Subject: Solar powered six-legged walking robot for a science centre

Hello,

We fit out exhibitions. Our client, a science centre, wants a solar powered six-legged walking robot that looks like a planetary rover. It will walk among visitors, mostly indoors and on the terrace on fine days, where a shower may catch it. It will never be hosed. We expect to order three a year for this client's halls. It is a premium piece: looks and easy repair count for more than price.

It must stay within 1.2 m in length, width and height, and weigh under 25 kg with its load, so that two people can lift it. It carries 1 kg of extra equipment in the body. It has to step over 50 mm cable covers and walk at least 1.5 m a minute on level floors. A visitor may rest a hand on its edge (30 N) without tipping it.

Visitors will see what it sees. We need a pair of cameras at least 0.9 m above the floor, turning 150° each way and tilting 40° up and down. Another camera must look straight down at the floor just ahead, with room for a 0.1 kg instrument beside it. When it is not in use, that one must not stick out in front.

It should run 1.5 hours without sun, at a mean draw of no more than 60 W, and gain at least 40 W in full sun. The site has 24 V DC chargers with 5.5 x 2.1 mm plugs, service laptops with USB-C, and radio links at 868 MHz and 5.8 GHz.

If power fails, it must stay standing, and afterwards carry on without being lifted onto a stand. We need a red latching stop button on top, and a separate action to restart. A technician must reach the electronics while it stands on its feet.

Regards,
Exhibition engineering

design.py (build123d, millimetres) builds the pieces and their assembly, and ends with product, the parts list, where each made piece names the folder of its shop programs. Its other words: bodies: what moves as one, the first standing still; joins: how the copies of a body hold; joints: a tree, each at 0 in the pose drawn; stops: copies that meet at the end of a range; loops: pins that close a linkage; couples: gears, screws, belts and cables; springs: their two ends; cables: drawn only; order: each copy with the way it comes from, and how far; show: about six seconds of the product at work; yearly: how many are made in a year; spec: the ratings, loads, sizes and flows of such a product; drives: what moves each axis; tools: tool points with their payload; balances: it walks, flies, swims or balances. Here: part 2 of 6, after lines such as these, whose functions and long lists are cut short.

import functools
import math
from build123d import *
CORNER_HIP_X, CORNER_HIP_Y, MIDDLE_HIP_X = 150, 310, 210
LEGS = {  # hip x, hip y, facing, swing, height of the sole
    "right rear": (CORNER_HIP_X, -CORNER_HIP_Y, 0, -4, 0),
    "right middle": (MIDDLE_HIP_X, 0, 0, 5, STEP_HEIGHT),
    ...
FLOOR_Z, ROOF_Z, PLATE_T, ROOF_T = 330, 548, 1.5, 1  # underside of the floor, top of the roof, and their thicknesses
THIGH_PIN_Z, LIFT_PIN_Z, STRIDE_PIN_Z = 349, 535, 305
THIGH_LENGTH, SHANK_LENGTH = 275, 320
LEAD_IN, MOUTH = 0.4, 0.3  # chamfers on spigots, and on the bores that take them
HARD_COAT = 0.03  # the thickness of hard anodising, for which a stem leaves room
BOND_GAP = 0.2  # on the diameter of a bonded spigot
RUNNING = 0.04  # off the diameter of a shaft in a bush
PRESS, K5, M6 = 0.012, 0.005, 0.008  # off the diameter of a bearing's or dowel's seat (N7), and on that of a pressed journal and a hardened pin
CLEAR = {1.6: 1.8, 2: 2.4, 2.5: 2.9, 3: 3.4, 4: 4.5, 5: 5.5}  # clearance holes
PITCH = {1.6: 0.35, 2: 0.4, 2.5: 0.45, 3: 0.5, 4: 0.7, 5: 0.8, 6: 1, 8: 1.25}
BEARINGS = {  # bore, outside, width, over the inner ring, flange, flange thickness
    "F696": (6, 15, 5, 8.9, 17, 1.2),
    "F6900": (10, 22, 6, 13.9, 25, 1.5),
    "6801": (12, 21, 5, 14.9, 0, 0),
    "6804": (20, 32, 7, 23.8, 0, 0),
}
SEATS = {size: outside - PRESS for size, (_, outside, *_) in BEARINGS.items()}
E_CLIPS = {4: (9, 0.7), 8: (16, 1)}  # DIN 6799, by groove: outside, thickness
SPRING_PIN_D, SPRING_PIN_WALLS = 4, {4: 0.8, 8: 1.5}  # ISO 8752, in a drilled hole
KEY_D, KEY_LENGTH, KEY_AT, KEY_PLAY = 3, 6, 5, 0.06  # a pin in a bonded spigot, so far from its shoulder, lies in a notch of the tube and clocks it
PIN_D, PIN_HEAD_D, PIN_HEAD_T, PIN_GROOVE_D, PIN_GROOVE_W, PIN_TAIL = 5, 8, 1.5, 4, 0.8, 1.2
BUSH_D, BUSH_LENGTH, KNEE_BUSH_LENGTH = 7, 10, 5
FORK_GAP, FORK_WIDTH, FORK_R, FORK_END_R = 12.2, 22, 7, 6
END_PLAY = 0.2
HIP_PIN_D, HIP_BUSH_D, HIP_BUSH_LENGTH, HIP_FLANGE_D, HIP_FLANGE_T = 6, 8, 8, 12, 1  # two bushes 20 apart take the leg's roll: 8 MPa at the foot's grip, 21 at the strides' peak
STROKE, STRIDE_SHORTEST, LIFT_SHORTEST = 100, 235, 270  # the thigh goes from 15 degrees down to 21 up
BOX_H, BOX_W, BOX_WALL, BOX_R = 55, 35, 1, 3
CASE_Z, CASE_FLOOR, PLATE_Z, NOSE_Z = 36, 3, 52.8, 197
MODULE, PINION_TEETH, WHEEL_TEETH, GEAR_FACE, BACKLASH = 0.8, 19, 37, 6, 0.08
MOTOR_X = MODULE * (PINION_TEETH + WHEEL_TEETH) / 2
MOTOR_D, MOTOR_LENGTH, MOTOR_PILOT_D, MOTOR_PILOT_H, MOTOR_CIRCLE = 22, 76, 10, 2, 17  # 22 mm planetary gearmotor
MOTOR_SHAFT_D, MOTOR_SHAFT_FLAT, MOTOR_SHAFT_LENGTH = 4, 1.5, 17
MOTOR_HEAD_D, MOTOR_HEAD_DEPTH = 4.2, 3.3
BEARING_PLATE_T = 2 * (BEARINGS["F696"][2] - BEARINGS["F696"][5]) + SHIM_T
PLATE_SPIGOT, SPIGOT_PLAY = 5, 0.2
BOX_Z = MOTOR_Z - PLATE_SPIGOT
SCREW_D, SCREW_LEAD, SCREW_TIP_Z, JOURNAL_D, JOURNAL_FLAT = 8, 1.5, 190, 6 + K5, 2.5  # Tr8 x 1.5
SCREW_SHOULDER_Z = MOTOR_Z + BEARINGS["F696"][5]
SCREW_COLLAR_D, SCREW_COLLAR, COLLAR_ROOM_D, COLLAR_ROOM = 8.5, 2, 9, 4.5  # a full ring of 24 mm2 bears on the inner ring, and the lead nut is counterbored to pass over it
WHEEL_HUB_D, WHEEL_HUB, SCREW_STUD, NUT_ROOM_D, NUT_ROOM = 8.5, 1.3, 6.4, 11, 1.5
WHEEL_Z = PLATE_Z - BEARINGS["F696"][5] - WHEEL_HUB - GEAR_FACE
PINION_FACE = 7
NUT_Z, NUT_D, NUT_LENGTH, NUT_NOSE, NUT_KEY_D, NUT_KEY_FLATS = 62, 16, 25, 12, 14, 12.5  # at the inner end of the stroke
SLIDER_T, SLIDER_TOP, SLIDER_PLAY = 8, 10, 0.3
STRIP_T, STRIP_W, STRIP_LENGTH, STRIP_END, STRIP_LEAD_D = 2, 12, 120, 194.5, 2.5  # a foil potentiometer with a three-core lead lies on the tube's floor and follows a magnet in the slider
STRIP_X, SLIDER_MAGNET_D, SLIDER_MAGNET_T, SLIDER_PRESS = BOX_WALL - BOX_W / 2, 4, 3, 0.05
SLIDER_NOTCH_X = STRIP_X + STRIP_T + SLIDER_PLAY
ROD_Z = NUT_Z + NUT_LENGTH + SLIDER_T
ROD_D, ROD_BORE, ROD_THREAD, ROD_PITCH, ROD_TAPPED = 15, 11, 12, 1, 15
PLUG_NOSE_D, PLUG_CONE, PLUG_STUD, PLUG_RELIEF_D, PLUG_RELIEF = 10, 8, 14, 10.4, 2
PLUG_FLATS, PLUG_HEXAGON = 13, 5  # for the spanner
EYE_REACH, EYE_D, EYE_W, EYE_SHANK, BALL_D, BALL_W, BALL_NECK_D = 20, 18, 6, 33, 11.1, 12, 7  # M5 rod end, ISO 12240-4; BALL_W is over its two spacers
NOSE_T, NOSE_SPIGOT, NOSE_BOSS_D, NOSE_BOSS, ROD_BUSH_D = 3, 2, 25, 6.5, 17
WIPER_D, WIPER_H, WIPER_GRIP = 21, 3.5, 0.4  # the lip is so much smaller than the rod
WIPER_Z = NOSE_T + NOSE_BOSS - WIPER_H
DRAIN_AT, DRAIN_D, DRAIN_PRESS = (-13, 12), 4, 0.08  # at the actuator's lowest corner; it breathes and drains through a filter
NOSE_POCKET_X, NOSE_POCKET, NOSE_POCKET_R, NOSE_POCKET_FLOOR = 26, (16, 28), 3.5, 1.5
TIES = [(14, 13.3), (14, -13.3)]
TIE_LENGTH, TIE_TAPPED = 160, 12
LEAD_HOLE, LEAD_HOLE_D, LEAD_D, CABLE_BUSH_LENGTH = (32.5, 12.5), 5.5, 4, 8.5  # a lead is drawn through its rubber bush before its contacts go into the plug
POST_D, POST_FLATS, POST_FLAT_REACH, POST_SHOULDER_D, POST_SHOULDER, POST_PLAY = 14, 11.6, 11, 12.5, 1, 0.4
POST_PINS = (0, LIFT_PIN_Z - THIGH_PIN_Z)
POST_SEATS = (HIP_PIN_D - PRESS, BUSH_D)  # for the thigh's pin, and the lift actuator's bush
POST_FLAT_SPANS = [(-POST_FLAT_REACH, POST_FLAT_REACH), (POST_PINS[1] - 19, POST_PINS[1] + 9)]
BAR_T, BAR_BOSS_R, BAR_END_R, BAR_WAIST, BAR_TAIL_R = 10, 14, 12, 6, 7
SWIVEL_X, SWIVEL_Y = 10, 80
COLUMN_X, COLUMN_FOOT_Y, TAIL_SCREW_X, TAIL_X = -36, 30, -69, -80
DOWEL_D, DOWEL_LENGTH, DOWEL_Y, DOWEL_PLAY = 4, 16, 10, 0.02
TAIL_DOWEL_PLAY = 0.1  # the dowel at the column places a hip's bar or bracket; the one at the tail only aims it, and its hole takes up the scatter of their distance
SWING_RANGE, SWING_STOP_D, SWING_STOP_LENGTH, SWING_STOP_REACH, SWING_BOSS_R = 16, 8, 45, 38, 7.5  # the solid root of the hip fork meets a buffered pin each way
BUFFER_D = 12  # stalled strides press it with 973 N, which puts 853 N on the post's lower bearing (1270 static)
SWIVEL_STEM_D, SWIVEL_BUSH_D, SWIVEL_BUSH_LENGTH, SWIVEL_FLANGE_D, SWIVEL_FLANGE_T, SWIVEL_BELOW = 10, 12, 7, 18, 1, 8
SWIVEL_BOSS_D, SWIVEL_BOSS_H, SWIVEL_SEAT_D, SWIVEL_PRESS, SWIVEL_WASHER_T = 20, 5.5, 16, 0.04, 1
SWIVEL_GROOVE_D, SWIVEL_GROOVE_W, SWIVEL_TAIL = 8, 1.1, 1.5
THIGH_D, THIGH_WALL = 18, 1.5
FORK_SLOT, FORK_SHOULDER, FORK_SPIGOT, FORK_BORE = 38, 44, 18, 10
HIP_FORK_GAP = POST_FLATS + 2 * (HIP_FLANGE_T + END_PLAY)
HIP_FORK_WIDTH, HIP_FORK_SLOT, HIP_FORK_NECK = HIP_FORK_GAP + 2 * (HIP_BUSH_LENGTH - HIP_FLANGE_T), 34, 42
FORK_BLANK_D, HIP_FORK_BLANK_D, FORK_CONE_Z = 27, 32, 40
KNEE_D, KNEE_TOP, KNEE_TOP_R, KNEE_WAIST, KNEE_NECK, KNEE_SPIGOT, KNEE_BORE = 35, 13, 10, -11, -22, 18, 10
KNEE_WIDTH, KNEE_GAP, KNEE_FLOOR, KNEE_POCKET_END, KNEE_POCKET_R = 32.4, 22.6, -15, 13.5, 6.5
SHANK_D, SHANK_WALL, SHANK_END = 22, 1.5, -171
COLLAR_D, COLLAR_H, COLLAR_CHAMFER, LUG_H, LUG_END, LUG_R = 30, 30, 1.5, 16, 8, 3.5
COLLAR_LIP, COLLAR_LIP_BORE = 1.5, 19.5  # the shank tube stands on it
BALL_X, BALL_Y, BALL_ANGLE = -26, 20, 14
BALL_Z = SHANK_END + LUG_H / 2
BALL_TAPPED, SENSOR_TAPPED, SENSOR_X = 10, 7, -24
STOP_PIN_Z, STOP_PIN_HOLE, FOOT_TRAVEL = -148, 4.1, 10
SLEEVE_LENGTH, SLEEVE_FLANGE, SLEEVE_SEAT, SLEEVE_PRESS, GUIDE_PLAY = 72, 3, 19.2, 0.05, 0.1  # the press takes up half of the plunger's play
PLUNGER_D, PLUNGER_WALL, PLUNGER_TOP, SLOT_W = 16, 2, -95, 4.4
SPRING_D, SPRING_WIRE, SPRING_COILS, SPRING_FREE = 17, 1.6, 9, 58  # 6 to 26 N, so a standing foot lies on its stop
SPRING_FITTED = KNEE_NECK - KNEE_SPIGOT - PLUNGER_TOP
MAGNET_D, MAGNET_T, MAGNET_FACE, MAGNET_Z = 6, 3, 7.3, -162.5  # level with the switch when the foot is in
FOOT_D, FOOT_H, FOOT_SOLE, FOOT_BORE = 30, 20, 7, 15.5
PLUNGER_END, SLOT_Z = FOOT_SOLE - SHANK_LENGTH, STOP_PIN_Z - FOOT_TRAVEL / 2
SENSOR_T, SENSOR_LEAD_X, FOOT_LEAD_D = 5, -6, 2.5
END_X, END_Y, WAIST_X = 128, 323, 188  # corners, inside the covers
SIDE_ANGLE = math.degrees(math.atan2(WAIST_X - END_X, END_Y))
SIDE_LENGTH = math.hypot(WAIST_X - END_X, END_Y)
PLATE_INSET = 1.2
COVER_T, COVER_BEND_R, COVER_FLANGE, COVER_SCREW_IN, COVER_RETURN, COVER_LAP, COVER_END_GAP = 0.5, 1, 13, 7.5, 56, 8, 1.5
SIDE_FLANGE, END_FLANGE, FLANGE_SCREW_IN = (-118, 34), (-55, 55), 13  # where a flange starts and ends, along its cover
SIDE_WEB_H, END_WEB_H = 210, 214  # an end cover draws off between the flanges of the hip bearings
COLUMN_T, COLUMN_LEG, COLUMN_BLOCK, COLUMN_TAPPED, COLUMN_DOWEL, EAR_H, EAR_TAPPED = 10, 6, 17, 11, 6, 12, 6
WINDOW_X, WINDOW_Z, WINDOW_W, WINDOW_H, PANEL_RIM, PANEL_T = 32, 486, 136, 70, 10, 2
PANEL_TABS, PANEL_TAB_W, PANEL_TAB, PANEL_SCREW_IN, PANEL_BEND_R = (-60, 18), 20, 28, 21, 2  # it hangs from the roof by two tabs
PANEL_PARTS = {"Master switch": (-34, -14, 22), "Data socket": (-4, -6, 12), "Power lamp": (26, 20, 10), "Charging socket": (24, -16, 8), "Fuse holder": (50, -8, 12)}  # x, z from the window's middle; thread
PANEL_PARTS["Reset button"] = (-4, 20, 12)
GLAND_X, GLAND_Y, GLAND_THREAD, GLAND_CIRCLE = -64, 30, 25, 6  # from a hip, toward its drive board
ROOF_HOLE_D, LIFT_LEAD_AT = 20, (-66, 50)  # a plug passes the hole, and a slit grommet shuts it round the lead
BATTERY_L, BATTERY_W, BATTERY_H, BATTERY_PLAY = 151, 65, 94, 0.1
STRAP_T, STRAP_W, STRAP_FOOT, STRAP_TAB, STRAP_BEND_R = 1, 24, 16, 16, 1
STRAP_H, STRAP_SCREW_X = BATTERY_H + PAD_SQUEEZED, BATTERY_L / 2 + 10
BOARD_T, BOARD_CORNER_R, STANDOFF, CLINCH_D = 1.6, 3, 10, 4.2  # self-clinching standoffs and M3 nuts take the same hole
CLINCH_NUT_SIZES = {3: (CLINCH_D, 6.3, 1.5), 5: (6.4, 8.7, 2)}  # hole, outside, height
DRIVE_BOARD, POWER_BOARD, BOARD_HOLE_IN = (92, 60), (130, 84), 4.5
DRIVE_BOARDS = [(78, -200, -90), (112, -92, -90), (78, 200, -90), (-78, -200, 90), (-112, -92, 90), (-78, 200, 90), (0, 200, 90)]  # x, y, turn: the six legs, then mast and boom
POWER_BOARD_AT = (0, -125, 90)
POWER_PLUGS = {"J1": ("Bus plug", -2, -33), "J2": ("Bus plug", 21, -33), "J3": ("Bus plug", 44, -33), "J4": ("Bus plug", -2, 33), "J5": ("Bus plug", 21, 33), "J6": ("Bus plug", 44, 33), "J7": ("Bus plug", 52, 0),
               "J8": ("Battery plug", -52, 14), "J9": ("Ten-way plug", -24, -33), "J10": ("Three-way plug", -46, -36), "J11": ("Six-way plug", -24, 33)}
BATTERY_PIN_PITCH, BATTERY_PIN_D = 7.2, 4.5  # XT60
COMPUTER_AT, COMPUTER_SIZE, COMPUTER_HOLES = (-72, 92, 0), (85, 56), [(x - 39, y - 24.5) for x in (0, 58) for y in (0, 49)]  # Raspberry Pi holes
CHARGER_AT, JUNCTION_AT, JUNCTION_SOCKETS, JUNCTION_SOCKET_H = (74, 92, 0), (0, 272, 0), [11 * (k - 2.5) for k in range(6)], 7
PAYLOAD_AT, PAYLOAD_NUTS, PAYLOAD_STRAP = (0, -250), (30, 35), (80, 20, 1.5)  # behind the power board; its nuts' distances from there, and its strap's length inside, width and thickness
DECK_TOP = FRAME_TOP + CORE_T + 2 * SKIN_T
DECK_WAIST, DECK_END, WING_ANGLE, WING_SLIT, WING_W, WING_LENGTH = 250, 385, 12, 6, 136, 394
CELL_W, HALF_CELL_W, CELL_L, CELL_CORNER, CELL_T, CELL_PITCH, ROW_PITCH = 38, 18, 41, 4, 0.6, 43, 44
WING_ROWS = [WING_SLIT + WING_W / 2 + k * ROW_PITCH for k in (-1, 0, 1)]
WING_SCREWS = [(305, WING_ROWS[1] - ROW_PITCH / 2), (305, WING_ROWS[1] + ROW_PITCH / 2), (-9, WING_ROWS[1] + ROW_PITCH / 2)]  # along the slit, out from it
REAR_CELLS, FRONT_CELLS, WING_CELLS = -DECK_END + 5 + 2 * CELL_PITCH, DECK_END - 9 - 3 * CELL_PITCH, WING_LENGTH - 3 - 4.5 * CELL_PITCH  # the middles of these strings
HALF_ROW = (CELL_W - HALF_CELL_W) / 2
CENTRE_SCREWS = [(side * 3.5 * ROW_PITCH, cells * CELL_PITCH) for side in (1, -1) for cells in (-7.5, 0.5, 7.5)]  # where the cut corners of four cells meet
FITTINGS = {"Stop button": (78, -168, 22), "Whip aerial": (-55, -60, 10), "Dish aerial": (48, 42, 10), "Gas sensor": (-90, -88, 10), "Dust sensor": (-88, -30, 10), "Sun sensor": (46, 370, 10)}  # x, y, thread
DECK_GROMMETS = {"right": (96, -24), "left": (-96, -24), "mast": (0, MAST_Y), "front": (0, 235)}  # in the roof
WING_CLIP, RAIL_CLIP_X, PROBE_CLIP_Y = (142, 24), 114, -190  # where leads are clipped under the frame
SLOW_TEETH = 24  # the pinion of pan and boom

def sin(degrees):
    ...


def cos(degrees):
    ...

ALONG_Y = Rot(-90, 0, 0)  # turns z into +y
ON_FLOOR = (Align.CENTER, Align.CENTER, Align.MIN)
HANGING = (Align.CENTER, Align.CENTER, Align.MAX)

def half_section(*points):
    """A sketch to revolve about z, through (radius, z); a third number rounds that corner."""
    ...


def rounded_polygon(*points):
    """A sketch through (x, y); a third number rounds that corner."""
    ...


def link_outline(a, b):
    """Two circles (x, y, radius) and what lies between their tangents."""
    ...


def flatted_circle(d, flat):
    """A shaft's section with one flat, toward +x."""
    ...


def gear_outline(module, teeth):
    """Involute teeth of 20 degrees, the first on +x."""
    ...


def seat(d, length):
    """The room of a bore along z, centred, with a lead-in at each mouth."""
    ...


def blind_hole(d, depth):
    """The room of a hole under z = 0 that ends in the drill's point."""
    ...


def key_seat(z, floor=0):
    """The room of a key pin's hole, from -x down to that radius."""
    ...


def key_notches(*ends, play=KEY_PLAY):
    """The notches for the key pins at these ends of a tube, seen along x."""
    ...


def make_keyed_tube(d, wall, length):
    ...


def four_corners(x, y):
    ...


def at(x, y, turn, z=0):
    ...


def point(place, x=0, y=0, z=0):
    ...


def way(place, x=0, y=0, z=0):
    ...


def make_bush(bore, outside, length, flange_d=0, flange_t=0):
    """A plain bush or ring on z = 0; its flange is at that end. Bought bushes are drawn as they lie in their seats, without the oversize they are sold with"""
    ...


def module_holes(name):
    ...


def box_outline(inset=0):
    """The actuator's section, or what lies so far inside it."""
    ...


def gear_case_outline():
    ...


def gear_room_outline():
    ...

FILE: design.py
def fork_side(length):
    """A fork seen along its pin, drawn with the fork's length as y."""
    return rounded_polygon((-FORK_R, -FORK_R, FORK_END_R), (FORK_R, -FORK_R, FORK_END_R), (FORK_R, length), (-FORK_R, length))


def make_gear_case():
    """Covers the gears, and is packed with 2 g of lithium grease NLGI 1 before it is closed on a film of sealant. Its fork is the actuator's rear pivot."""
    with BuildPart() as case:
        extrude(Plane.XZ * fork_side(CASE_Z), amount=FORK_WIDTH / 2, both=True)
        with Locations((0, 0, CASE_Z)):
            Box(BOX_W, FORK_GAP, 2 * CASE_Z, align=HANGING, mode=Mode.SUBTRACT)
        extrude(Pos(0, 0, CASE_Z) * gear_case_outline(), amount=PLATE_Z - CASE_Z)
        extrude(Pos(0, 0, PLATE_Z) * gear_room_outline(), amount=CASE_Z + CASE_FLOOR - PLATE_Z, mode=Mode.SUBTRACT)
        with Locations((0, 0, CASE_Z + CASE_FLOOR)):
            Cylinder(NUT_ROOM_D / 2, NUT_ROOM, align=HANGING, mode=Mode.SUBTRACT)
        with Locations(*[(x, y, PLATE_Z) for x, y in TIES]):
            Cylinder(1.5, TIE_TAPPED, align=HANGING, mode=Mode.SUBTRACT)
            Cylinder((3 - PITCH[3]) / 2, TIE_TAPPED + 1.5, align=HANGING, mode=Mode.SUBTRACT)
        with Locations(Plane.XZ):
            add(seat(PIN_D, FORK_WIDTH), mode=Mode.SUBTRACT)
    return case.part


def make_bearing_plate():
    """Carries the lead screw's bearings and the motor. z = 0 is the gears' side."""
    with BuildPart() as plate:
        extrude(box_outline(), amount=BEARING_PLATE_T - PLATE_SPIGOT)
        extrude(box_outline(BOX_WALL + SPIGOT_PLAY), amount=BEARING_PLATE_T)
        chamfer(plate.faces().sort_by(Axis.Z)[-1].edges(), LEAD_IN)
        for x, d in ((0, SEATS["F696"]), (MOTOR_X, MOTOR_PILOT_D)):
            with Locations((x, 0, BEARING_PLATE_T / 2)):
                add(seat(d, BEARING_PLATE_T), mode=Mode.SUBTRACT)
        with Locations(*[Pos(MOTOR_X, side * MOTOR_CIRCLE / 2) * Rot(180, 0, 0) for side in (1, -1)]):
            CounterBoreHole(CLEAR[2] / 2, MOTOR_HEAD_D / 2, MOTOR_HEAD_DEPTH)
        with Locations(*TIES):
            Hole(CLEAR[3] / 2)
        with Locations(LEAD_HOLE):
            Hole(LEAD_HOLE_D / 2)
    return plate.part


def make_actuator_tube():
    """Both ends go onto their spigots with sealant."""
    with BuildPart() as tube:
        extrude(box_outline(), amount=NOSE_Z - BOX_Z)
        extrude(box_outline(BOX_WALL), amount=NOSE_Z - BOX_Z, mode=Mode.SUBTRACT)
    return tube.part


def nose_pocket_outline():
    with BuildSketch() as outline:
        with Locations((NOSE_POCKET_X, 0)):
            RectangleRounded(*NOSE_POCKET, NOSE_POCKET_R)
    return outline.sketch


def make_nose():
    """Closes the tube, guides the push rod and carries its wiper. z = 0 lies on the tube's end."""
    with BuildPart() as nose:
        extrude(box_outline(), amount=NOSE_T)
        extrude(box_outline(BOX_WALL + SPIGOT_PLAY), amount=-NOSE_SPIGOT)
        chamfer(nose.faces().sort_by(Axis.Z)[0].edges(), LEAD_IN)
        Cylinder(NOSE_BOSS_D / 2, NOSE_T + NOSE_BOSS, align=ON_FLOOR)
        with Locations((0, 0, (WIPER_Z - NOSE_SPIGOT) / 2)):
            add(seat(ROD_BUSH_D, NOSE_SPIGOT + WIPER_Z), mode=Mode.SUBTRACT)
        r, top = WIPER_D / 2, WIPER_Z + WIPER_H
        revolve(half_section((0, WIPER_Z), (r, WIPER_Z), (r, top - MOUTH), (r + MOUTH, top), (0, top)), mode=Mode.SUBTRACT)
        extrude(Pos(0, 0, NOSE_T - NOSE_POCKET_FLOOR) * nose_pocket_outline(), amount=-NOSE_T - NOSE_SPIGOT, mode=Mode.SUBTRACT)
        with Locations(*TIES):
            Hole(CLEAR[3] / 2)
        with Locations(DRAIN_AT):
            Hole(DRAIN_D / 2)
    return nose.part


def make_motor_pinion(teeth):
    """Keyed by the flat, and set with retaining compound. All gears run greased.."""
    with BuildPart() as pinion:
        extrude(gear_outline(MODULE, teeth), amount=PINION_FACE)
        extrude(flatted_circle(MOTOR_SHAFT_D + RUNNING, MOTOR_SHAFT_FLAT + RUNNING / 2), amount=PINION_FACE, mode=Mode.SUBTRACT)
    return pinion.part


def make_pinion():
    return make_motor_pinion(PINION_TEETH)


def make_slow_pinion():
    return make_motor_pinion(SLOW_TEETH)


def make_screw_wheel():
    """Hard-anodised."""
    with BuildPart() as wheel:
        extrude(gear_outline(MODULE, WHEEL_TEETH), amount=GEAR_FACE)
        Cylinder(WHEEL_HUB_D / 2, GEAR_FACE + WHEEL_HUB, align=ON_FLOOR)
        extrude(flatted_circle(BEARINGS["F696"][0] + RUNNING, JOURNAL_FLAT + RUNNING / 2), amount=GEAR_FACE + WHEEL_HUB, mode=Mode.SUBTRACT)
    return wheel.part


def make_lead_screw():
    """Bought with its collar, journal, flat and M5 end; in the actuator's frame.. Its thread is drawn plain"""
    seat_z, thread_z = WHEEL_Z + GEAR_FACE + WHEEL_HUB + 0.3, SCREW_SHOULDER_Z + SCREW_COLLAR
    with BuildPart() as screw:
        revolve(half_section((0, seat_z), (JOURNAL_D / 2, seat_z), (JOURNAL_D / 2, SCREW_SHOULDER_Z), (SCREW_COLLAR_D / 2, SCREW_SHOULDER_Z), (SCREW_COLLAR_D / 2, thread_z),
                             (SCREW_D / 2, thread_z), (SCREW_D / 2, SCREW_TIP_Z), (0, SCREW_TIP_Z)))
        extrude(Pos(0, 0, seat_z) * flatted_circle(JOURNAL_D, JOURNAL_FLAT), amount=WHEEL_Z + 1.5 - seat_z)
        with Locations((0, 0, WHEEL_Z + 1.5)):
            Cylinder(2.5, SCREW_STUD + 1.5, align=HANGING)
    return screw.part


def nut_key(play=0):
    """The lead nut's neck with its two flats."""
    with BuildSketch() as key:
        Circle((NUT_KEY_D + play) / 2)
        Rectangle(2 * NUT_KEY_D, NUT_KEY_FLATS + play, mode=Mode.INTERSECT)
    return key.sketch


def make_lead_nut():
    """Polymer nut with a flatted neck and an M12 x 1 nose."""
    with BuildPart() as nut:
        Cylinder(NUT_D / 2, NUT_LENGTH, align=ON_FLOOR)
        extrude(nut_key(), amount=NUT_LENGTH + SLIDER_T)
        Cylinder(ROD_THREAD / 2, NUT_LENGTH + SLIDER_T + NUT_NOSE, align=ON_FLOOR)
        Hole(SCREW_D / 2 + 0.03)
        Cylinder(COLLAR_ROOM_D / 2, COLLAR_ROOM, align=ON_FLOOR, mode=Mode.SUBTRACT)
    return nut.part


def slider_outline():
    half = BOX_W / 2 - BOX_WALL - SLIDER_PLAY
    with BuildSketch() as outline:
        with Locations(((SLIDER_TOP - half) / 2, 0)):
            RectangleRounded(SLIDER_TOP + half, 2 * half, BOX_R)
        add(nut_key(SLIDER_PLAY), mode=Mode.SUBTRACT)
        with Locations((SLIDER_NOTCH_X, 0)):
            Rectangle(half, STRIP_W + 2, align=(Align.MAX, Align.CENTER), mode=Mode.SUBTRACT)
    return outline.sketch


SLIDER_MAGNET_AT = Pos(SLIDER_NOTCH_X, 0, SLIDER_T / 2) * Rot(0, -90, 0)  # z points to the strip


def make_slider():
    """Runs in the tube, keeps the nut from turning, stops the stroke and carries the magnet over the position strip.."""
    with BuildPart() as slider:
        extrude(slider_outline(), amount=SLIDER_T)
        with Locations(SLIDER_MAGNET_AT):
            add(blind_hole(SLIDER_MAGNET_D - SLIDER_PRESS, SLIDER_MAGNET_T), mode=Mode.SUBTRACT)
    return slider.part


def rod_length(shortest):
    return shortest - EYE_REACH - PLUG_CONE - ROD_Z


def make_push_rod(shortest):
    length = rod_length(shortest)
    with BuildPart() as rod:
        Cylinder(ROD_D / 2 - RUNNING / 2, length, align=ON_FLOOR)
        chamfer(rod.edges().filter_by(GeomType.CIRCLE), LEAD_IN)
        Hole(ROD_BORE / 2)
        with Locations((0, 0, 0), (0, 0, length - ROD_TAPPED)):
            Cylinder(ROD_THREAD / 2, ROD_TAPPED, align=ON_FLOOR, mode=Mode.SUBTRACT)
    return rod.part


def make_stride_rod():
    return make_push_rod(STRIDE_SHORTEST)


def make_lift_rod():
    return make_push_rod(LIFT_SHORTEST)


def rod_plug_section():
    r, stud = ROD_D / 2 - 0.1, ROD_THREAD / 2
    return half_section((0, -PLUG_STUD), (stud - 0.8, -PLUG_STUD), (stud, 0.8 - PLUG_STUD), (stud, -PLUG_RELIEF), (PLUG_RELIEF_D / 2, -PLUG_RELIEF), (PLUG_RELIEF_D / 2, 0),
                        (r, 0), (r, PLUG_HEXAGON), (PLUG_NOSE_D / 2, PLUG_CONE), (0, PLUG_CONE))


def make_rod_plug():
    """Takes the rod end, and is set in the push rod with thread lock; its hexagon drives the rod onto the lead nut and holds it against the jam nut. z = 0 lies on the push rod's end."""
    with BuildPart() as plug:
        revolve(rod_plug_section())
        with BuildSketch():
            RegularPolygon(PLUG_FLATS / 2, 6, major_radius=False)
        extrude(amount=PLUG_STUD, both=True, mode=Mode.INTERSECT)
        Hole(2.5)
    return plug.part


def make_rod_end():
    """The housing, round the ball's centre; its M5 shank points to -z."""
    with BuildPart() as eye:
        Cylinder(EYE_D / 2, EYE_W, rotation=(90, 0, 0))
        Cylinder(2.5, EYE_SHANK, align=HANGING)
        Sphere(BALL_D / 2 + 0.03, rotation=(90, 0, 0), mode=Mode.SUBTRACT)
    return eye.part


def make_rod_end_ball():
    """The ball and its two spacers as one piece"""
    with BuildPart() as ball:
        Sphere(BALL_D / 2)
        Cylinder(BALL_NECK_D / 2, BALL_W)
        Hole(PIN_D / 2)
    return ball.part


# ================================================================ Hip, thigh and shank


def clevis_pin_section(grip, d=PIN_D - RUNNING / 2):
    """z = 0 is under the head; the groove for the E-clip lies past the grip."""
    r, groove_z = d / 2, -grip - END_PLAY
    tip_z = groove_z - PIN_GROOVE_W - PIN_TAIL
    return half_section((0, tip_z), (r - LEAD_IN, tip_z), (r, tip_z + LEAD_IN), (r, groove_z - PIN_GROOVE_W), (PIN_GROOVE_D / 2, groove_z - PIN_GROOVE_W), (PIN_GROOVE_D / 2, groove_z), (r, groove_z),
                        (r, 0), (PIN_HEAD_D / 2, 0), (PIN_HEAD_D / 2, PIN_HEAD_T), (0, PIN_HEAD_T))


def make_fork_pin():
    with BuildPart() as pin:
        revolve(clevis_pin_section(FORK_WIDTH))
    return pin.part


def make_knee_pin():
    with BuildPart() as pin:
        revolve(clevis_pin_section(KNEE_WIDTH))
    return pin.part


def post_section():
    """The body rests on the upper shoulder; the lower journal floats in its bearing."""
    journal, _, width, _, _, flange_t = BEARINGS["F6900"]
    low, high = FLOOR_Z + flange_t + POST_PLAY - THIGH_PIN_Z, ROOF_Z - flange_t - THIGH_PIN_Z
    end = lambda z, way, r: [(0, z + way * (width + 1)), (r - LEAD_IN, z + way * (width + 1)), (r, z + way * (width + 1 - LEAD_IN)), (r, z), (POST_SHOULDER_D / 2, z), (POST_D / 2, z - way * POST_SHOULDER)]
    return half_section(*end(low, -1, (journal - RUNNING / 2) / 2), *end(high, 1, (journal + K5) / 2)[::-1])


def make_hip_post():
    """The leg swings about it. The origin is the thigh's pin."""
    with BuildPart() as post:
        revolve(Rot(0, 0, 45) * post_section())
        for low, high in POST_FLAT_SPANS:
            with Locations(*[(0, side * (POST_FLATS + POST_D) / 2, low) for side in (1, -1)]):
                Box(2 * POST_D, POST_D, high - low, align=ON_FLOOR, mode=Mode.SUBTRACT)
        for z, d in zip(POST_PINS, POST_SEATS):
            with Locations(Pos(0, 0, z) * Rot(90, 0, 0)):
                add(seat(d, POST_FLATS), mode=Mode.SUBTRACT)
    return post.part


SWIVEL_SHOULDER, SWIVEL_WASHER_Z = FLOOR_Z - BAR_T - SWIVEL_BOSS_H - SWIVEL_FLANGE_T - STRIDE_PIN_Z, FLOOR_Z + SWIVEL_FLANGE_T - STRIDE_PIN_Z
SWIVEL_GROOVE_Z = SWIVEL_WASHER_Z + SWIVEL_WASHER_T + END_PLAY / 2
SWIVEL_CLIP_Z = SWIVEL_GROOVE_Z + (SWIVEL_GROOVE_W - E_CLIPS[SWIVEL_GROOVE_D][1]) / 2


def swivel_section():
    r, top = (SWIVEL_STEM_D - RUNNING) / 2 - HARD_COAT, SWIVEL_GROOVE_Z + SWIVEL_GROOVE_W + SWIVEL_TAIL
    return half_section((0, -SWIVEL_BELOW), (POST_D / 2 - 1, -SWIVEL_BELOW), (POST_D / 2, 1 - SWIVEL_BELOW), (POST_D / 2, SWIVEL_SHOULDER), (r, SWIVEL_SHOULDER), (r, SWIVEL_GROOVE_Z), (SWIVEL_GROOVE_D / 2, SWIVEL_GROOVE_Z),
                        (SWIVEL_GROOVE_D / 2, top - SWIVEL_TAIL), (r, top - SWIVEL_TAIL), (r, top - LEAD_IN), (r - LEAD_IN, top), (0, top))


def make_swivel():
    """Hangs a stride actuator under the hip bar; its hard-anodised stem turns in two bushes. The origin is its pin."""
    with BuildPart() as swivel:
        revolve(swivel_section())
        with Locations(*[(0, side * (POST_FLATS + POST_D) / 2, 0) for side in (1, -1)]):
            Box(2 * POST_D, POST_D, 2 * POST_FLAT_REACH, mode=Mode.SUBTRACT)
        with Locations(Plane.XZ):
            add(seat(BUSH_D, POST_FLATS), mode=Mode.SUBTRACT)
    return swivel.part


def swivel_boss_section():
    bore, r, low = SWIVEL_BUSH_D / 2, (SWIVEL_SEAT_D + SWIVEL_PRESS) / 2, -SWIVEL_BOSS_H
    return half_section((bore, low + MOUTH), (bore + MOUTH, low), (SWIVEL_BOSS_D / 2, low), (SWIVEL_BOSS_D / 2, 0), (r, 0), (r, BAR_T - LEAD_IN), (r - LEAD_IN, BAR_T), (bore + MOUTH, BAR_T), (bore, BAR_T - MOUTH))


def make_swivel_boss():
    """Pressed into the hip bar from below."""
    with BuildPart() as boss:
        revolve(swivel_boss_section())
    return boss.part


HIP_DOWELS, COLUMN_FEET = [(COLUMN_X, DOWEL_Y), (TAIL_X, 0)], [(COLUMN_X, 0), (COLUMN_X, COLUMN_FOOT_Y)]
SWIVEL_SEATS = [(SWIVEL_X, side * SWIVEL_Y) for side in (1, -1)]
SWING_STOP_OFF = (HIP_FORK_WIDTH + BUFFER_D) / 2
SWING_STOPS = [(SWING_STOP_REACH * cos(SWING_RANGE) - SWING_STOP_OFF * sin(SWING_RANGE), side * (SWING_STOP_REACH * sin(SWING_RANGE) + SWING_STOP_OFF * cos(SWING_RANGE))) for side in (-1, 1)]


def hip_bar_outline():
    half = [(TAIL_X, BAR_TAIL_R), (-BAR_TAIL_R, BAR_TAIL_R + 2, 14), (SWIVEL_X - BAR_WAIST, SWIVEL_Y), (SWIVEL_X + BAR_WAIST, SWIVEL_Y)]
    back, edge = COLUMN_X - BAR_TAIL_R, COLUMN_FOOT_Y + BAR_TAIL_R
    with BuildSketch() as outline:
        add(rounded_polygon(*half, (BAR_BOSS_R + 2, 0), *[(x, -y, *r) for x, y, *r in half[::-1]]))
        add(rounded_polygon((SWIVEL_X, 0), (SWIVEL_X, edge), (back, edge, BAR_TAIL_R), (back, 0)))
        for places, r in (([(TAIL_X, 0)], BAR_TAIL_R + 1), (SWIVEL_SEATS, BAR_END_R)):
            with Locations(*places):
                Circle(r)
        for x, y in SWING_STOPS:
            add(link_outline((SWIVEL_X, y - math.copysign(SWING_BOSS_R, y), SWING_BOSS_R + 3), (x, y, SWING_BOSS_R)))
        with Locations((-16, 20)):
            RectangleRounded(22, 14, 6, mode=Mode.SUBTRACT)
    return outline.sketch


def make_hip_bar():
    """Under the floor: carries the post's lower bearing, two swivels and the swing's stops. Its web reaches the column's second foot, so it is turned over for the mirrored hips."""
    with BuildPart() as bar:
        extrude(hip_bar_outline(), amount=BAR_T, dir=(0, 0, 1))
        for places, d in (([(0, 0)], SEATS["F6900"]), (SWIVEL_SEATS, SWIVEL_SEAT_D), (SWING_STOPS, SWING_STOP_D), (HIP_DOWELS, DOWEL_D - PRESS)):
            with Locations(*[(x, y, BAR_T / 2) for x, y in places]):
                add(seat(d, BAR_T), mode=Mode.SUBTRACT)
        with Locations(*COLUMN_FEET):
            Hole(CLEAR[5] / 2)
        with Locations((TAIL_SCREW_X, 0)):
            Hole(2.5)
    return bar.part


def make_hip_bracket():
    """On the roof: carries the post's upper bearing."""
    boss, lobe, tail = (0, 0, BAR_BOSS_R), (COLUMN_X, DOWEL_Y, BAR_WAIST), (TAIL_X, 0, BAR_TAIL_R)
    with BuildPart() as bracket:
        with BuildSketch():
            for a, b in ((boss, tail), (boss, lobe), (lobe, tail)):
                add(link_outline(a, b))
        extrude(amount=BAR_T)
        for places, d in (([(0, 0)], SEATS["F6900"]), (HIP_DOWELS, DOWEL_D - PRESS)):
            with Locations(*[(x, y, BAR_T / 2) for x, y in places]):
                add(seat(d, BAR_T), mode=Mode.SUBTRACT)
        with Locations((COLUMN_X, 0), (TAIL_SCREW_X, 0)):
            Hole(CLEAR[5] / 2)
    return bracket.part


def fork_section(blank, slot):
    r, end = (THIGH_D - 2 * THIGH_WALL - BOND_GAP) / 2, FORK_SHOULDER + FORK_SPIGOT
    return half_section((0, -FORK_R), (blank / 2, -FORK_R), (blank / 2, FORK_CONE_Z), (THIGH_D / 2, FORK_SHOULDER), (r, FORK_SHOULDER), (r, end - LEAD_IN), (r - LEAD_IN, end),
                        (FORK_BORE / 2, end), (FORK_BORE / 2, slot - 2), (0, slot - 2))


def make_bonded_fork(blank, width, gap, slot, neck, bore):
    """Bonded into an end of the thigh; the foot switch's lead runs through it. The origin is its pin."""
    with BuildPart() as fork:
        revolve(fork_section(blank, slot))
        with BuildSketch(Plane.XZ):
            add(fork_side(neck))
            with Locations((0, neck)):
                Rectangle(THIGH_D, FORK_SHOULDER, align=(Align.CENTER, Align.MIN))
        extrude(amount=width / 2, both=True, mode=Mode.INTERSECT)
        with Locations((0, 0, slot)):
            Box(BOX_W, gap, 2 * slot, align=HANGING, mode=Mode.SUBTRACT)
        with Locations(Plane.XZ):
            add(seat(bore, width), mode=Mode.SUBTRACT)
        add(key_seat(FORK_SHOULDER + KEY_AT), mode=Mode.SUBTRACT)
    return fork.part


def make_thigh_fork():
    """At the knee."""
    return make_bonded_fork(FORK_BLANK_D, FORK_WIDTH, FORK_GAP, FORK_SLOT, FORK_SLOT, PIN_D)


def make_hip_fork():
    """Each arm carries a flanged bush, which turns on a pin that is pressed into the post."""
    return make_bonded_fork(HIP_FORK_BLANK_D, HIP_FORK_WIDTH, HIP_FORK_GAP, HIP_FORK_SLOT, HIP_FORK_NECK, HIP_BUSH_D)


def make_thigh_tube():
    return make_keyed_tube(THIGH_D, THIGH_WALL, THIGH_LENGTH - 2 * FORK_SHOULDER)


def knee_section():
    r, end = (SHANK_D - 2 * SHANK_WALL - BOND_GAP) / 2, KNEE_NECK - KNEE_SPIGOT
    return half_section((0, KNEE_NECK), (KNEE_BORE / 2, KNEE_NECK - 3), (KNEE_BORE / 2, end), (r - LEAD_IN, end), (r, end + LEAD_IN), (r, KNEE_NECK), (SHANK_D / 2, KNEE_NECK),
                        (KNEE_D / 2, KNEE_WAIST), (KNEE_D / 2, KNEE_TOP, KNEE_TOP_R), (0, KNEE_TOP))


def knee_pocket_outline():
    return rounded_polygon((-KNEE_D, -KNEE_GAP / 2), (KNEE_POCKET_END, -KNEE_GAP / 2, KNEE_POCKET_R), (KNEE_POCKET_END, KNEE_GAP / 2, KNEE_POCKET_R), (-KNEE_D, KNEE_GAP / 2))


def make_knee():
    """The knob on the shank; the thigh and the lift rod meet in its pocket."""
    with BuildPart() as knee:
        revolve(knee_section())
        extrude(Pos(0, 0, KNEE_FLOOR) * knee_pocket_outline(), amount=KNEE_D, dir=(0, 0, 1), mode=Mode.SUBTRACT)
        Box(2 * KNEE_D, KNEE_WIDTH, 4 * KNEE_D, mode=Mode.INTERSECT)
        with Locations(Plane.XZ):
            add(seat(BUSH_D, KNEE_WIDTH), mode=Mode.SUBTRACT)
        add(key_seat(KNEE_NECK - KEY_AT), mode=Mode.SUBTRACT)
    return knee.part


def make_shank_tube():
    """Reamed for the guide sleeve. z = 0 is the collar's underside."""
    top = KNEE_NECK - SHANK_END
    with BuildPart() as tube:
        with Locations((0, 0, COLLAR_LIP)):
            Cylinder(SHANK_D / 2, top - COLLAR_LIP, align=ON_FLOOR)
            Hole(SHANK_D / 2 - SHANK_WALL)
            Cylinder(SLEEVE_SEAT / 2, SLEEVE_LENGTH, align=ON_FLOOR, mode=Mode.SUBTRACT)
        with Locations(Pos(0, 0, STOP_PIN_Z - SHANK_END) * Rot(90, 0, 0)):
            Hole(STOP_PIN_HOLE / 2)
        extrude(key_notches(top), amount=-SHANK_D, mode=Mode.SUBTRACT)
    return tube.part


def ball_seat(side):
    """The face of the collar's lug on which a rod end's ball is bolted, in the shank's frame."""
    out = Vector(sin(BALL_ANGLE), side * cos(BALL_ANGLE), 0)
    return Plane(Vector(BALL_X, side * BALL_Y, BALL_Z) - out * BALL_W / 2, x_dir=(0, 0, 1), z_dir=out)


def collar_outline():
    seat = ball_seat(1).origin
    on_face = lambda way: (seat.X - way * cos(BALL_ANGLE), seat.Y + way * sin(BALL_ANGLE))
    (tip_x, tip_y), (root_x, root_y) = on_face(LUG_END), on_face(-20)
    with BuildSketch() as outline:
        Circle(COLLAR_D / 2)
        add(rounded_polygon((root_x, root_y), (tip_x, tip_y, 2), (tip_x, -tip_y, 2), (root_x, -root_y)))
        fillet([v for v in outline.vertices() if -COLLAR_D / 2 < v.X < 0], LUG_R)
    return outline.sketch


def make_collar():
    """Takes the two stride rods, the stop pin and the foot switch. Its lip sets its height, and the stop pin clocks it while the bond cures. z = 0 is its underside."""
    lip, bore = COLLAR_LIP_BORE / 2, (SHANK_D + BOND_GAP) / 2
    with BuildPart() as collar:
        extrude(collar_outline(), amount=LUG_H)
        Cylinder(COLLAR_D / 2, COLLAR_H, align=ON_FLOOR)
        chamfer(collar.faces().sort_by(Axis.Z)[-1].edges(), COLLAR_CHAMFER)
        revolve(half_section((0, 0), (lip + MOUTH, 0), (lip, MOUTH), (lip, COLLAR_LIP), (bore, COLLAR_LIP), (bore, COLLAR_H - MOUTH), (bore + MOUTH, COLLAR_H), (0, COLLAR_H)), mode=Mode.SUBTRACT)
        with Locations(*[Pos(0, 0, -SHANK_END) * ball_seat(side).location for side in (1, -1)]):
            Cylinder(2.5, BALL_TAPPED, align=HANGING, mode=Mode.SUBTRACT)
            Cylinder((5 - PITCH[5]) / 2, BALL_TAPPED + 1.5, align=HANGING, mode=Mode.SUBTRACT)
        with Locations((SENSOR_X, 0, LUG_H)):
            Cylinder(1.5, SENSOR_TAPPED, align=HANGING, mode=Mode.SUBTRACT)
            Cylinder((3 - PITCH[3]) / 2, SENSOR_TAPPED + 1.5, align=HANGING, mode=Mode.SUBTRACT)
        with Locations(Pos(0, 0, STOP_PIN_Z - SHANK_END) * Rot(90, 0, 0)):
            Hole(SPRING_PIN_D / 2)
    return collar.part


def sleeve_section():
    bore, r = PLUNGER_D / 2, (SLEEVE_SEAT + SLEEVE_PRESS) / 2
    return half_section((bore, MOUTH - SLEEVE_FLANGE), (bore + MOUTH, -SLEEVE_FLANGE), (SHANK_D / 2, -SLEEVE_FLANGE), (SHANK_D / 2, 0), (r, 0), (r, SLEEVE_LENGTH - LEAD_IN), (r - LEAD_IN, SLEEVE_LENGTH), (bore, SLEEVE_LENGTH))


def make_guide_sleeve():
    with BuildPart() as sleeve:
        revolve(sleeve_section())
        with Locations(Pos(0, 0, STOP_PIN_Z - SHANK_END) * Rot(90, 0, 0)):
            Hole(SLOT_W / 2)
    return sleeve.part


def plunger_slot():
    with BuildSketch(Plane.XZ) as slot:
        with Locations((0, SLOT_Z)):
            SlotCenterToCenter(FOOT_TRAVEL - (SLOT_W - SPRING_PIN_D), SLOT_W, rotation=90)
    return slot.sketch

def make_plunger():
    """The lower shank, in the shank's frame. Its slot keys it and ends its travel."""
    with BuildPart() as plunger:
        with Locations((0, 0, PLUNGER_END)):
            Cylinder((PLUNGER_D - GUIDE_PLAY) / 2, PLUNGER_TOP - PLUNGER_END, align=ON_FLOOR)
            Hole(PLUNGER_D / 2 - PLUNGER_WALL)
        extrude(plunger_slot(), amount=PLUNGER_D, both=True, mode=Mode.SUBTRACT)
        with Locations(Pos(0, 0, MAGNET_Z) * Rot(0, -90, 0)):
            Cylinder((MAGNET_D + BOND_GAP) / 2, PLUNGER_D, align=ON_FLOOR, mode=Mode.SUBTRACT)
    return plunger.part


def make_foot_spring():
    """Drawn as the ring that its coils fill"""
    return make_bush(SPRING_D - 2 * SPRING_WIRE, SPRING_D, SPRING_FITTED)


def make_foot():
    """Rubber ferrule for 16 mm tube."""
    with BuildPart() as foot:
        revolve(half_section((0, 0), (FOOT_D / 2, 0, 6), (FOOT_D / 2, 12, 3), (PLUNGER_D / 2 + 2.5, FOOT_H), (FOOT_BORE / 2, FOOT_H), (FOOT_BORE / 2, FOOT_SOLE), (0, FOOT_SOLE)))
    return foot.part


def make_foot_switch():
    """Potted Hall switch with a mounting hole and a moulded-in lead."""
    with BuildPart() as switch:
        with BuildSketch():
            RectangleRounded(17, 9, 1)
            Circle(1.6, mode=Mode.SUBTRACT)
        extrude(amount=SENSOR_T)
        with Locations((SENSOR_LEAD_X, 0, 0)):
            Cylinder(FOOT_LEAD_D / 2 + 0.75, 2 * SENSOR_T, align=ON_FLOOR)
    return switch.part


# ================================================================ Body

HIPS = [at(x, y, facing) for x, y, facing, _, _ in LEGS.values()]
INWARD = [1, -1, -1, -1, 1, 1]  # for each hip, the way along its y toward its drive board and its column's second foot
in_plan = lambda place, x=0, y=0: tuple(point(place, x, y))[:2]
at_hips = lambda places: [in_plan(hip, x, side * y) for hip, side in zip(HIPS, INWARD) for x, y in places]
COLUMNS, COLUMN_SCREWS, TAILS, DOWELS = (at_hips(places) for places in ([(COLUMN_X, 0)], COLUMN_FEET, [(TAIL_SCREW_X, 0)], HIP_DOWELS))
DOWEL_HOLES = [(DOWEL_D + play, at_hips([place])) for play, place in zip((DOWEL_PLAY, TAIL_DOWEL_PLAY), HIP_DOWELS)]
GLANDS = [hip * Pos(GLAND_X, side * GLAND_Y) for hip, side in zip(HIPS, INWARD)]
COVER_H, COVER_Z = ROOF_Z - FLOOR_Z, (FLOOR_Z + ROOF_Z) / 2
# A cover's frame: origin amid its inner face, y into the body. A side cover's x points away from the waist, so two are upside down.
SIDE_COVERS = [at(a * (END_X + WAIST_X) / 2, b * END_Y / 2, a * (90 + b * SIDE_ANGLE), COVER_Z) * Rot(0, 90 - 90 * a * b, 0) for a in (1, -1) for b in (-1, 1)]
END_COVERS = [at(0, -END_Y, 0, COVER_Z), at(0, END_Y, 180, COVER_Z)]
flange_screws = lambda flange: (flange[0] + FLANGE_SCREW_IN, flange[1] - FLANGE_SCREW_IN)
SIDE_SCREWS, END_SCREWS = ([in_plan(cover, x, COVER_SCREW_IN) for cover in covers for x in flange_screws(flange)] for covers, flange in ((SIDE_COVERS, SIDE_FLANGE), (END_COVERS, END_FLANGE)))
HATCH_SCREWS = [(side * (CORNER_HIP_X + COLUMN_X), (COVER_H - EAR_H) / 2 - ROOF_T) for side in (1, -1)]  # x and z on an end cover, at the columns' ears
PANEL_SCREWS = four_corners((WINDOW_W + PANEL_RIM) / 2, (WINDOW_H + PANEL_RIM) / 2)
PANEL_HANGERS = [(WINDOW_X + x, PANEL_SCREW_IN - END_Y) for x in PANEL_TABS]
LEAD_GROMMETS = [*at_hips([LIFT_LEAD_AT]), FITTINGS["Stop button"][:2]]
board_holes = lambda size: four_corners(size[0] / 2 - BOARD_HOLE_IN, size[1] / 2 - BOARD_HOLE_IN)
BOARD_STANDOFFS = [in_plan(at(*place), *hole) for places, size in ((DRIVE_BOARDS, DRIVE_BOARD), ([POWER_BOARD_AT], POWER_BOARD)) for place in places for hole in board_holes(size)]
COMPUTER_STANDOFFS = [in_plan(at(*COMPUTER_AT), *hole) for hole in COMPUTER_HOLES]
module_screws = lambda name, place: [in_plan(at(*place), *hole) for hole in module_holes(name)]
UNDER_FLOOR = [*module_screws("Solar charger", CHARGER_AT), *module_screws("Junction box", JUNCTION_AT), *[in_plan(at(*PAYLOAD_AT, 0), *nut) for nut in four_corners(*PAYLOAD_NUTS)]]  # clinch nuts
STRAP_SCREWS = [(side * STRAP_SCREW_X, 0) for side in (1, -1)]


def body_half_width(y, inset):
    return WAIST_X - abs(y) * (WAIST_X - END_X) / END_Y - inset / cos(SIDE_ANGLE)


def plate_outline():
    y = END_Y - PLATE_INSET
    right = [(body_half_width(v, PLATE_INSET), v, 3) for v in (-y, 0, y)]
    with BuildSketch() as outline:
        add(rounded_polygon(*right, *[(-x, -v, r) for x, v, r in right]))
        for d, places in DOWEL_HOLES:
            with Locations(*places):
                Circle(d / 2, mode=Mode.SUBTRACT)
    return outline.sketch


def make_floor_plate():
    """Carries battery and boards."""
    with BuildPart() as floor:
        with BuildSketch():
            add(plate_outline())
            with Locations(*[at(*place) for place in (*DRIVE_BOARDS, POWER_BOARD_AT)]), GridLocations(0, 10, 1, 4):
                SlotOverall(64, 5, mode=Mode.SUBTRACT)
            with Locations(PAYLOAD_AT), GridLocations(PAYLOAD_STRAP[0] + PAYLOAD_STRAP[2], 0, 2, 1):
                SlotOverall(PAYLOAD_STRAP[1] + 4, 2 * PAYLOAD_STRAP[2], rotation=90, mode=Mode.SUBTRACT)
        extrude(amount=PLATE_T)
        for holes, d in ((GLANDS, GLAND_THREAD + 0.3), (COLUMN_SCREWS + TAILS, CLEAR[5]), (STRAP_SCREWS, CLEAR[3]), (BOARD_STANDOFFS + COMPUTER_STANDOFFS + SIDE_SCREWS + END_SCREWS + UNDER_FLOOR, CLINCH_D)):
            with Locations(*holes):
                Hole(d / 2)
    return floor.part


def make_roof_plate():
    """The lid of the bay: every hole in it is shut by a screw, a dowel or a grommet. Warm air leaves under its edges.."""
    with BuildPart() as roof:
        extrude(plate_outline(), amount=ROOF_T, dir=(0, 0, 1))
        for holes, d in ((COLUMNS, CLEAR[5]), (TAILS, CLINCH_NUT_SIZES[5][0]), (SIDE_SCREWS, CLINCH_D), (PANEL_HANGERS, CLEAR[3]), ([*LEAD_GROMMETS, *DECK_GROMMETS.values()], ROOF_HOLE_D)):
            with Locations(*holes):
                Hole(d / 2)
    return roof.part


COLUMN_H = COVER_H - PLATE_T - ROOF_T
EAR_X = CORNER_HIP_Y - END_Y
# The holes in a column's edges, each with its z pointing out of the metal
on_edge = lambda x, y, way: Plane((x, y, COLUMN_T / 2), z_dir=way).location
COLUMN_THREADS = [(5, COLUMN_TAPPED, on_edge(0, COLUMN_H, (0, 1, 0))), *((5, COLUMN_TAPPED, on_edge(x, 0, (0, -1, 0))) for x in (0, COLUMN_FOOT_Y)), (3, EAR_TAPPED, on_edge(EAR_X, COLUMN_H - EAR_H / 2, (-1, 0, 0)))]
COLUMN_DOWELS = [on_edge(DOWEL_Y, 0, (0, -1, 0)), on_edge(DOWEL_Y, COLUMN_H, (0, 1, 0))]


def column_outline(stock=0):
    """y is up. stock is left on both ends for milling."""
    low, high, neck, ear = -stock, COLUMN_H + stock, COLUMN_H - COLUMN_BLOCK, COLUMN_H - EAR_H
    foot, head = COLUMN_FOOT_Y + COLUMN_LEG, DOWEL_Y + COLUMN_LEG
    with BuildSketch() as outline:
        add(rounded_polygon((-COLUMN_LEG, low), (foot, low), (foot, COLUMN_BLOCK), (head, neck), (head, high), (EAR_X, high), (EAR_X, ear), (-COLUMN_LEG, ear, 3)))
        add(rounded_polygon((0, COLUMN_BLOCK, 4), (COLUMN_FOOT_Y, COLUMN_BLOCK, 4), (DOWEL_Y, neck, 4), (0, neck, 4)), mode=Mode.SUBTRACT)
    return outline.sketch


def make_column():
    """An A-frame between floor and roof: its two feet take the hip bar's roll, and its ear an end cover's screw.."""
    with BuildPart() as column:
        extrude(column_outline(), amount=COLUMN_T)
        for d, depth, place in COLUMN_THREADS:
            with Locations(place):
                Cylinder(d / 2, depth, align=HANGING, mode=Mode.SUBTRACT)
                Cylinder((d - PITCH[d]) / 2, depth + 3 * PITCH[d], align=HANGING, mode=Mode.SUBTRACT)
        with Locations(*COLUMN_DOWELS):
            add(blind_hole(DOWEL_D + DOWEL_PLAY, COLUMN_DOWEL), mode=Mode.SUBTRACT)
    return column.part


def folded_strip(thickness, radius, *points):
    """A sheet's section along its middle line through these points, bent at this inner radius."""
    with BuildSketch() as section:
        with BuildLine():
            FilletPolyline(*points, radius=radius + thickness / 2)
        trace(line_width=thickness)
    return section.sketch


def cover_flanges(flange, screwed):
    """The channel that hooks over roof (1) and floor (-1), with holes on the sides that are screwed."""
    high, mid = (COVER_H + COVER_T) / 2, -COVER_T / 2
    with BuildPart() as channel:
        extrude(Plane.YZ.offset(sum(flange) / 2) * folded_strip(COVER_T, COVER_BEND_R, (COVER_FLANGE, -high), (mid, -high), (mid, high), (COVER_FLANGE, high)), amount=(flange[1] - flange[0]) / 2, both=True)
        with Locations(*[(x, COVER_SCREW_IN, side * high) for x in flange_screws(flange) for side in screwed]):
            Cylinder(CLEAR[3] / 2, 2 * COVER_T, mode=Mode.SUBTRACT)
    return channel.part


STRAIGHT_H = COVER_H - 2 * COVER_BEND_R  # between the bends
SIDE_SPAN = (COVER_END_GAP - SIDE_LENGTH / 2, SIDE_LENGTH / 2 - COVER_RETURN + COVER_LAP)


def make_side_cover():
    """It ends under an end cover's return, and stays on for service."""
    with BuildPart() as cover:
        with Locations((SIDE_SPAN[0], 0)):
            Box(SIDE_SPAN[1] - SIDE_SPAN[0], COVER_T, SIDE_WEB_H, align=(Align.MIN, Align.MAX, Align.CENTER))
        add(cover_flanges(SIDE_FLANGE, (1, -1)))
    return cover.part


END_BEND_X = body_half_width(END_Y + COVER_T / 2, -1.5 * COVER_T - 0.1)  # the returns lie outside the side covers


def make_front_cover():
    """A hatch: with two screws below and two in its face out, it draws straight off, and bares the plugs, boards and battery."""
    mid = -COVER_T / 2
    tip = (END_BEND_X + COVER_RETURN * sin(SIDE_ANGLE), mid + COVER_RETURN * cos(SIDE_ANGLE))
    with BuildPart() as cover:
        extrude(folded_strip(COVER_T, COVER_BEND_R, (-tip[0], tip[1]), (-END_BEND_X, mid), (END_BEND_X, mid), tip), amount=END_WEB_H / 2, both=True)
        add(cover_flanges(END_FLANGE, (-1,)))
        with Locations(*[Pos(x, 0, z) * ALONG_Y for x, z in HATCH_SCREWS]):
            Cylinder(CLEAR[3] / 2, 4 * COVER_T, mode=Mode.SUBTRACT)
    return cover.part


def window_sketch():
    with BuildSketch() as window:
        RectangleRounded(WINDOW_W, WINDOW_H, 4)
        with Locations(*PANEL_SCREWS):
            Circle(CLEAR[3] / 2)
    return window.sketch


def make_rear_cover():
    """It draws off over the service panel, and carries no lead."""
    with BuildPart() as cover:
        add(make_front_cover())
        extrude(Plane.XZ * Pos(WINDOW_X, WINDOW_Z - COVER_Z) * window_sketch(), amount=2 * COVER_T, both=True, mode=Mode.SUBTRACT)
    return cover.part


PANEL_TOP = ROOF_Z - ROOF_T - WINDOW_Z


def panel_face():
    with BuildSketch() as face:
        RectangleRounded(WINDOW_W + 2 * PANEL_RIM, WINDOW_H + 2 * PANEL_RIM, 4)
        for x, y, thread in PANEL_PARTS.values():
            with Locations((x, y)):
                Circle(thread / 2 + 0.15, mode=Mode.SUBTRACT)
        with Locations(*PANEL_SCREWS):
            Circle(CLINCH_D / 2, mode=Mode.SUBTRACT)
    return face.sketch


def make_service_panel():
    """It stays in the body with all its leads when the rear cover comes off. z = 0 is its inner face."""
    mid, top = PANEL_T / 2, PANEL_TOP - PANEL_T / 2
    with BuildPart() as plate:
        extrude(panel_face(), amount=PANEL_T)
        for x in PANEL_TABS:
            extrude(Plane.YZ.offset(x) * folded_strip(PANEL_T, PANEL_BEND_R, (WINDOW_H / 2 + PANEL_RIM, mid), (top, mid), (top, PANEL_T - PANEL_TAB)), amount=PANEL_TAB_W / 2, both=True)
        with Locations(*[Pos(x, top, PANEL_T - PANEL_SCREW_IN) * ALONG_Y for x in PANEL_TABS]):
            Cylinder(CLINCH_D / 2, 2 * PANEL_T, mode=Mode.SUBTRACT)
    return plate.part


def make_battery_strap():
    """Its feet carry nuts, so that it is freed from under the floor.."""
    top, x, y = STRAP_H + STRAP_T / 2, (BATTERY_L + STRAP_T) / 2 + BATTERY_PLAY, (BATTERY_W + STRAP_T) / 2 + BATTERY_PLAY
    with BuildPart() as strap:
        extrude(Plane.XZ * folded_strip(STRAP_T, STRAP_BEND_R, (-x - STRAP_FOOT, STRAP_T / 2), (-x, STRAP_T / 2), (-x, top), (x, top), (x, STRAP_T / 2), (x + STRAP_FOOT, STRAP_T / 2)), amount=STRAP_W / 2, both=True)
        extrude(Plane.YZ * folded_strip(STRAP_T, STRAP_BEND_R, (-y, top - STRAP_TAB), (-y, top), (y, top), (y, top - STRAP_TAB)), amount=STRAP_W / 2, both=True)
        with Locations(*STRAP_SCREWS):
            Hole(CLINCH_D / 2)
    return strap.part


def make_board(size):
    with BuildPart() as board:
        with BuildSketch():
            RectangleRounded(*size, BOARD_CORNER_R)
            with Locations(*board_holes(size)):
                Circle(1.6, mode=Mode.SUBTRACT)
        extrude(amount=BOARD_T)
    return board.part


def make_drive_board():
    """Three motor bridges with their encoder and position inputs, their controller and a bus transceiver.."""
    return make_board(DRIVE_BOARD)


def make_mast_board():
    """A drive board with the current limits of the pan, tilt and boom motors.."""
    return make_board(DRIVE_BOARD)


def make_power_board():
    """Stop circuit, motor relay, current monitor, branch fuses, 5 V converter and the bus master's transceiver.."""
    with BuildPart() as board:
        add(make_board(POWER_BOARD))
        with Locations(POWER_PLUGS["J8"][1:]), GridLocations(BATTERY_PIN_PITCH, 0, 2, 1):
            Hole(BATTERY_PIN_D / 2)
    return board.part


# ================================================================ Deck

# A wing's frame: origin at the centre panel's waist, x along the slit, y outward. Two of the four are turned over.
WINGS = [Plane((a * DECK_WAIST, 0, 0), x_dir=(-a * sin(WING_ANGLE), b * cos(WING_ANGLE), 0), z_dir=(0, 0, -a * b)).location for a in (1, -1) for b in (-1, 1)]
DECK_SCREWS = CENTRE_SCREWS + [in_plan(wing, *hole) for wing in WINGS for hole in WING_SCREWS]


class String:
    """A string of cells, face up on the deck, with its plus end toward a heading."""

    def __init__(self, x, y, heading, count, width=CELL_W):
        self.place, self.kind = at(x, y, heading, DECK_TOP), (width, count)
        self.minus, self.plus = (in_plan(self.place, end * count * CELL_PITCH / 2) for end in (-1, 1))
        self.first_cell, self.last_cell = (in_plan(self.place, end * (count - 1) * CELL_PITCH / 2) for end in (-1, 1))


class Chain:
    """Runs of strings in series, from minus to plus. Ribbons join the strings of a run, plus to minus, so neighbouring rows lie opposite ways round.
    A wire in the core leads from each run to the next, and from both ends of the chain to one socket under the first or the last cell."""

    def __init__(self, runs, bends, socket_at_minus):
        self.runs = runs
        self.holes = [hole for run in runs for hole in (run[0].first_cell, run[-1].last_cell)]
        self.socket, far = (self.holes[0], self.holes[-1]) if socket_at_minus else (self.holes[-1], self.holes[0])
        ends = [*zip(self.holes[1::2], self.holes[2::2]), (far, self.socket)]
        self.wires = [[start, *bend, end] for (start, end), bend in zip(ends, bends)]


def centre_chain(side):
    """The right half has 52 cells in series, and the left, without the middle row, 48. Two half cells side by side count as one."""
    in_row = lambda row, y, plus, count, width=CELL_W: String(side * (row * ROW_PITCH - HALF_ROW * (width < CELL_W)), y, 90 * plus, count, width)
    edge_row = lambda row, plus, count, cells: [in_row(row, -plus * cells * CELL_PITCH, plus, 2, HALF_CELL_W), in_row(row, 0, plus, count), in_row(row, plus * cells * CELL_PITCH, plus, 2, HALF_CELL_W)]
    inner = [in_row(2, FRONT_CELLS, 1, 6), in_row(3, 0, -1, 17), in_row(2, REAR_CELLS, 1, 4), in_row(1, REAR_CELLS, -1, 4), *[in_row(0, REAR_CELLS, 1, 4)] * (side > 0)]
    return Chain([inner, edge_row(4, 1, 11, 6.5), edge_row(5, -1, 2, 2.05)], [[(side * 70, -280)], [], [(side * 195, 80)]], False)


def wing_chain(wing):
    """27 cells, from the waist out, back and out again."""
    heading = math.degrees(math.atan2(way(wing, x=1).Y, way(wing, x=1).X))
    run = [String(*in_plan(wing, WING_CELLS, row), heading + 180 * k, 9) for k, row in enumerate(WING_ROWS)]
    return Chain([run], [[in_plan(wing, 270, WING_ROWS[2])]], True)


CENTRE_CHAINS, WING_CHAINS = [centre_chain(side) for side in (1, -1)], [wing_chain(wing) for wing in WINGS]
CHAINS = CENTRE_CHAINS + WING_CHAINS
on_wing = lambda places: [in_plan(WINGS[0].inverse(), x, y) for x, y in places]  # from the first wing's plan to its own frame
# Each clip's x runs along its lead; two for the centre panel, four for the wings, and one for the air probe.
CLIPS = [*(at(side * RAIL_CLIP_X, chain.socket[1], 180) for side, chain in zip((1, -1), CENTRE_CHAINS)),
         *(at(a * WING_CLIP[0], b * WING_CLIP[1], 90 - 90 * b) for a in (1, -1) for b in (-1, 1)), at(-RAIL_CLIP_X, PROBE_CLIP_Y, 180)]
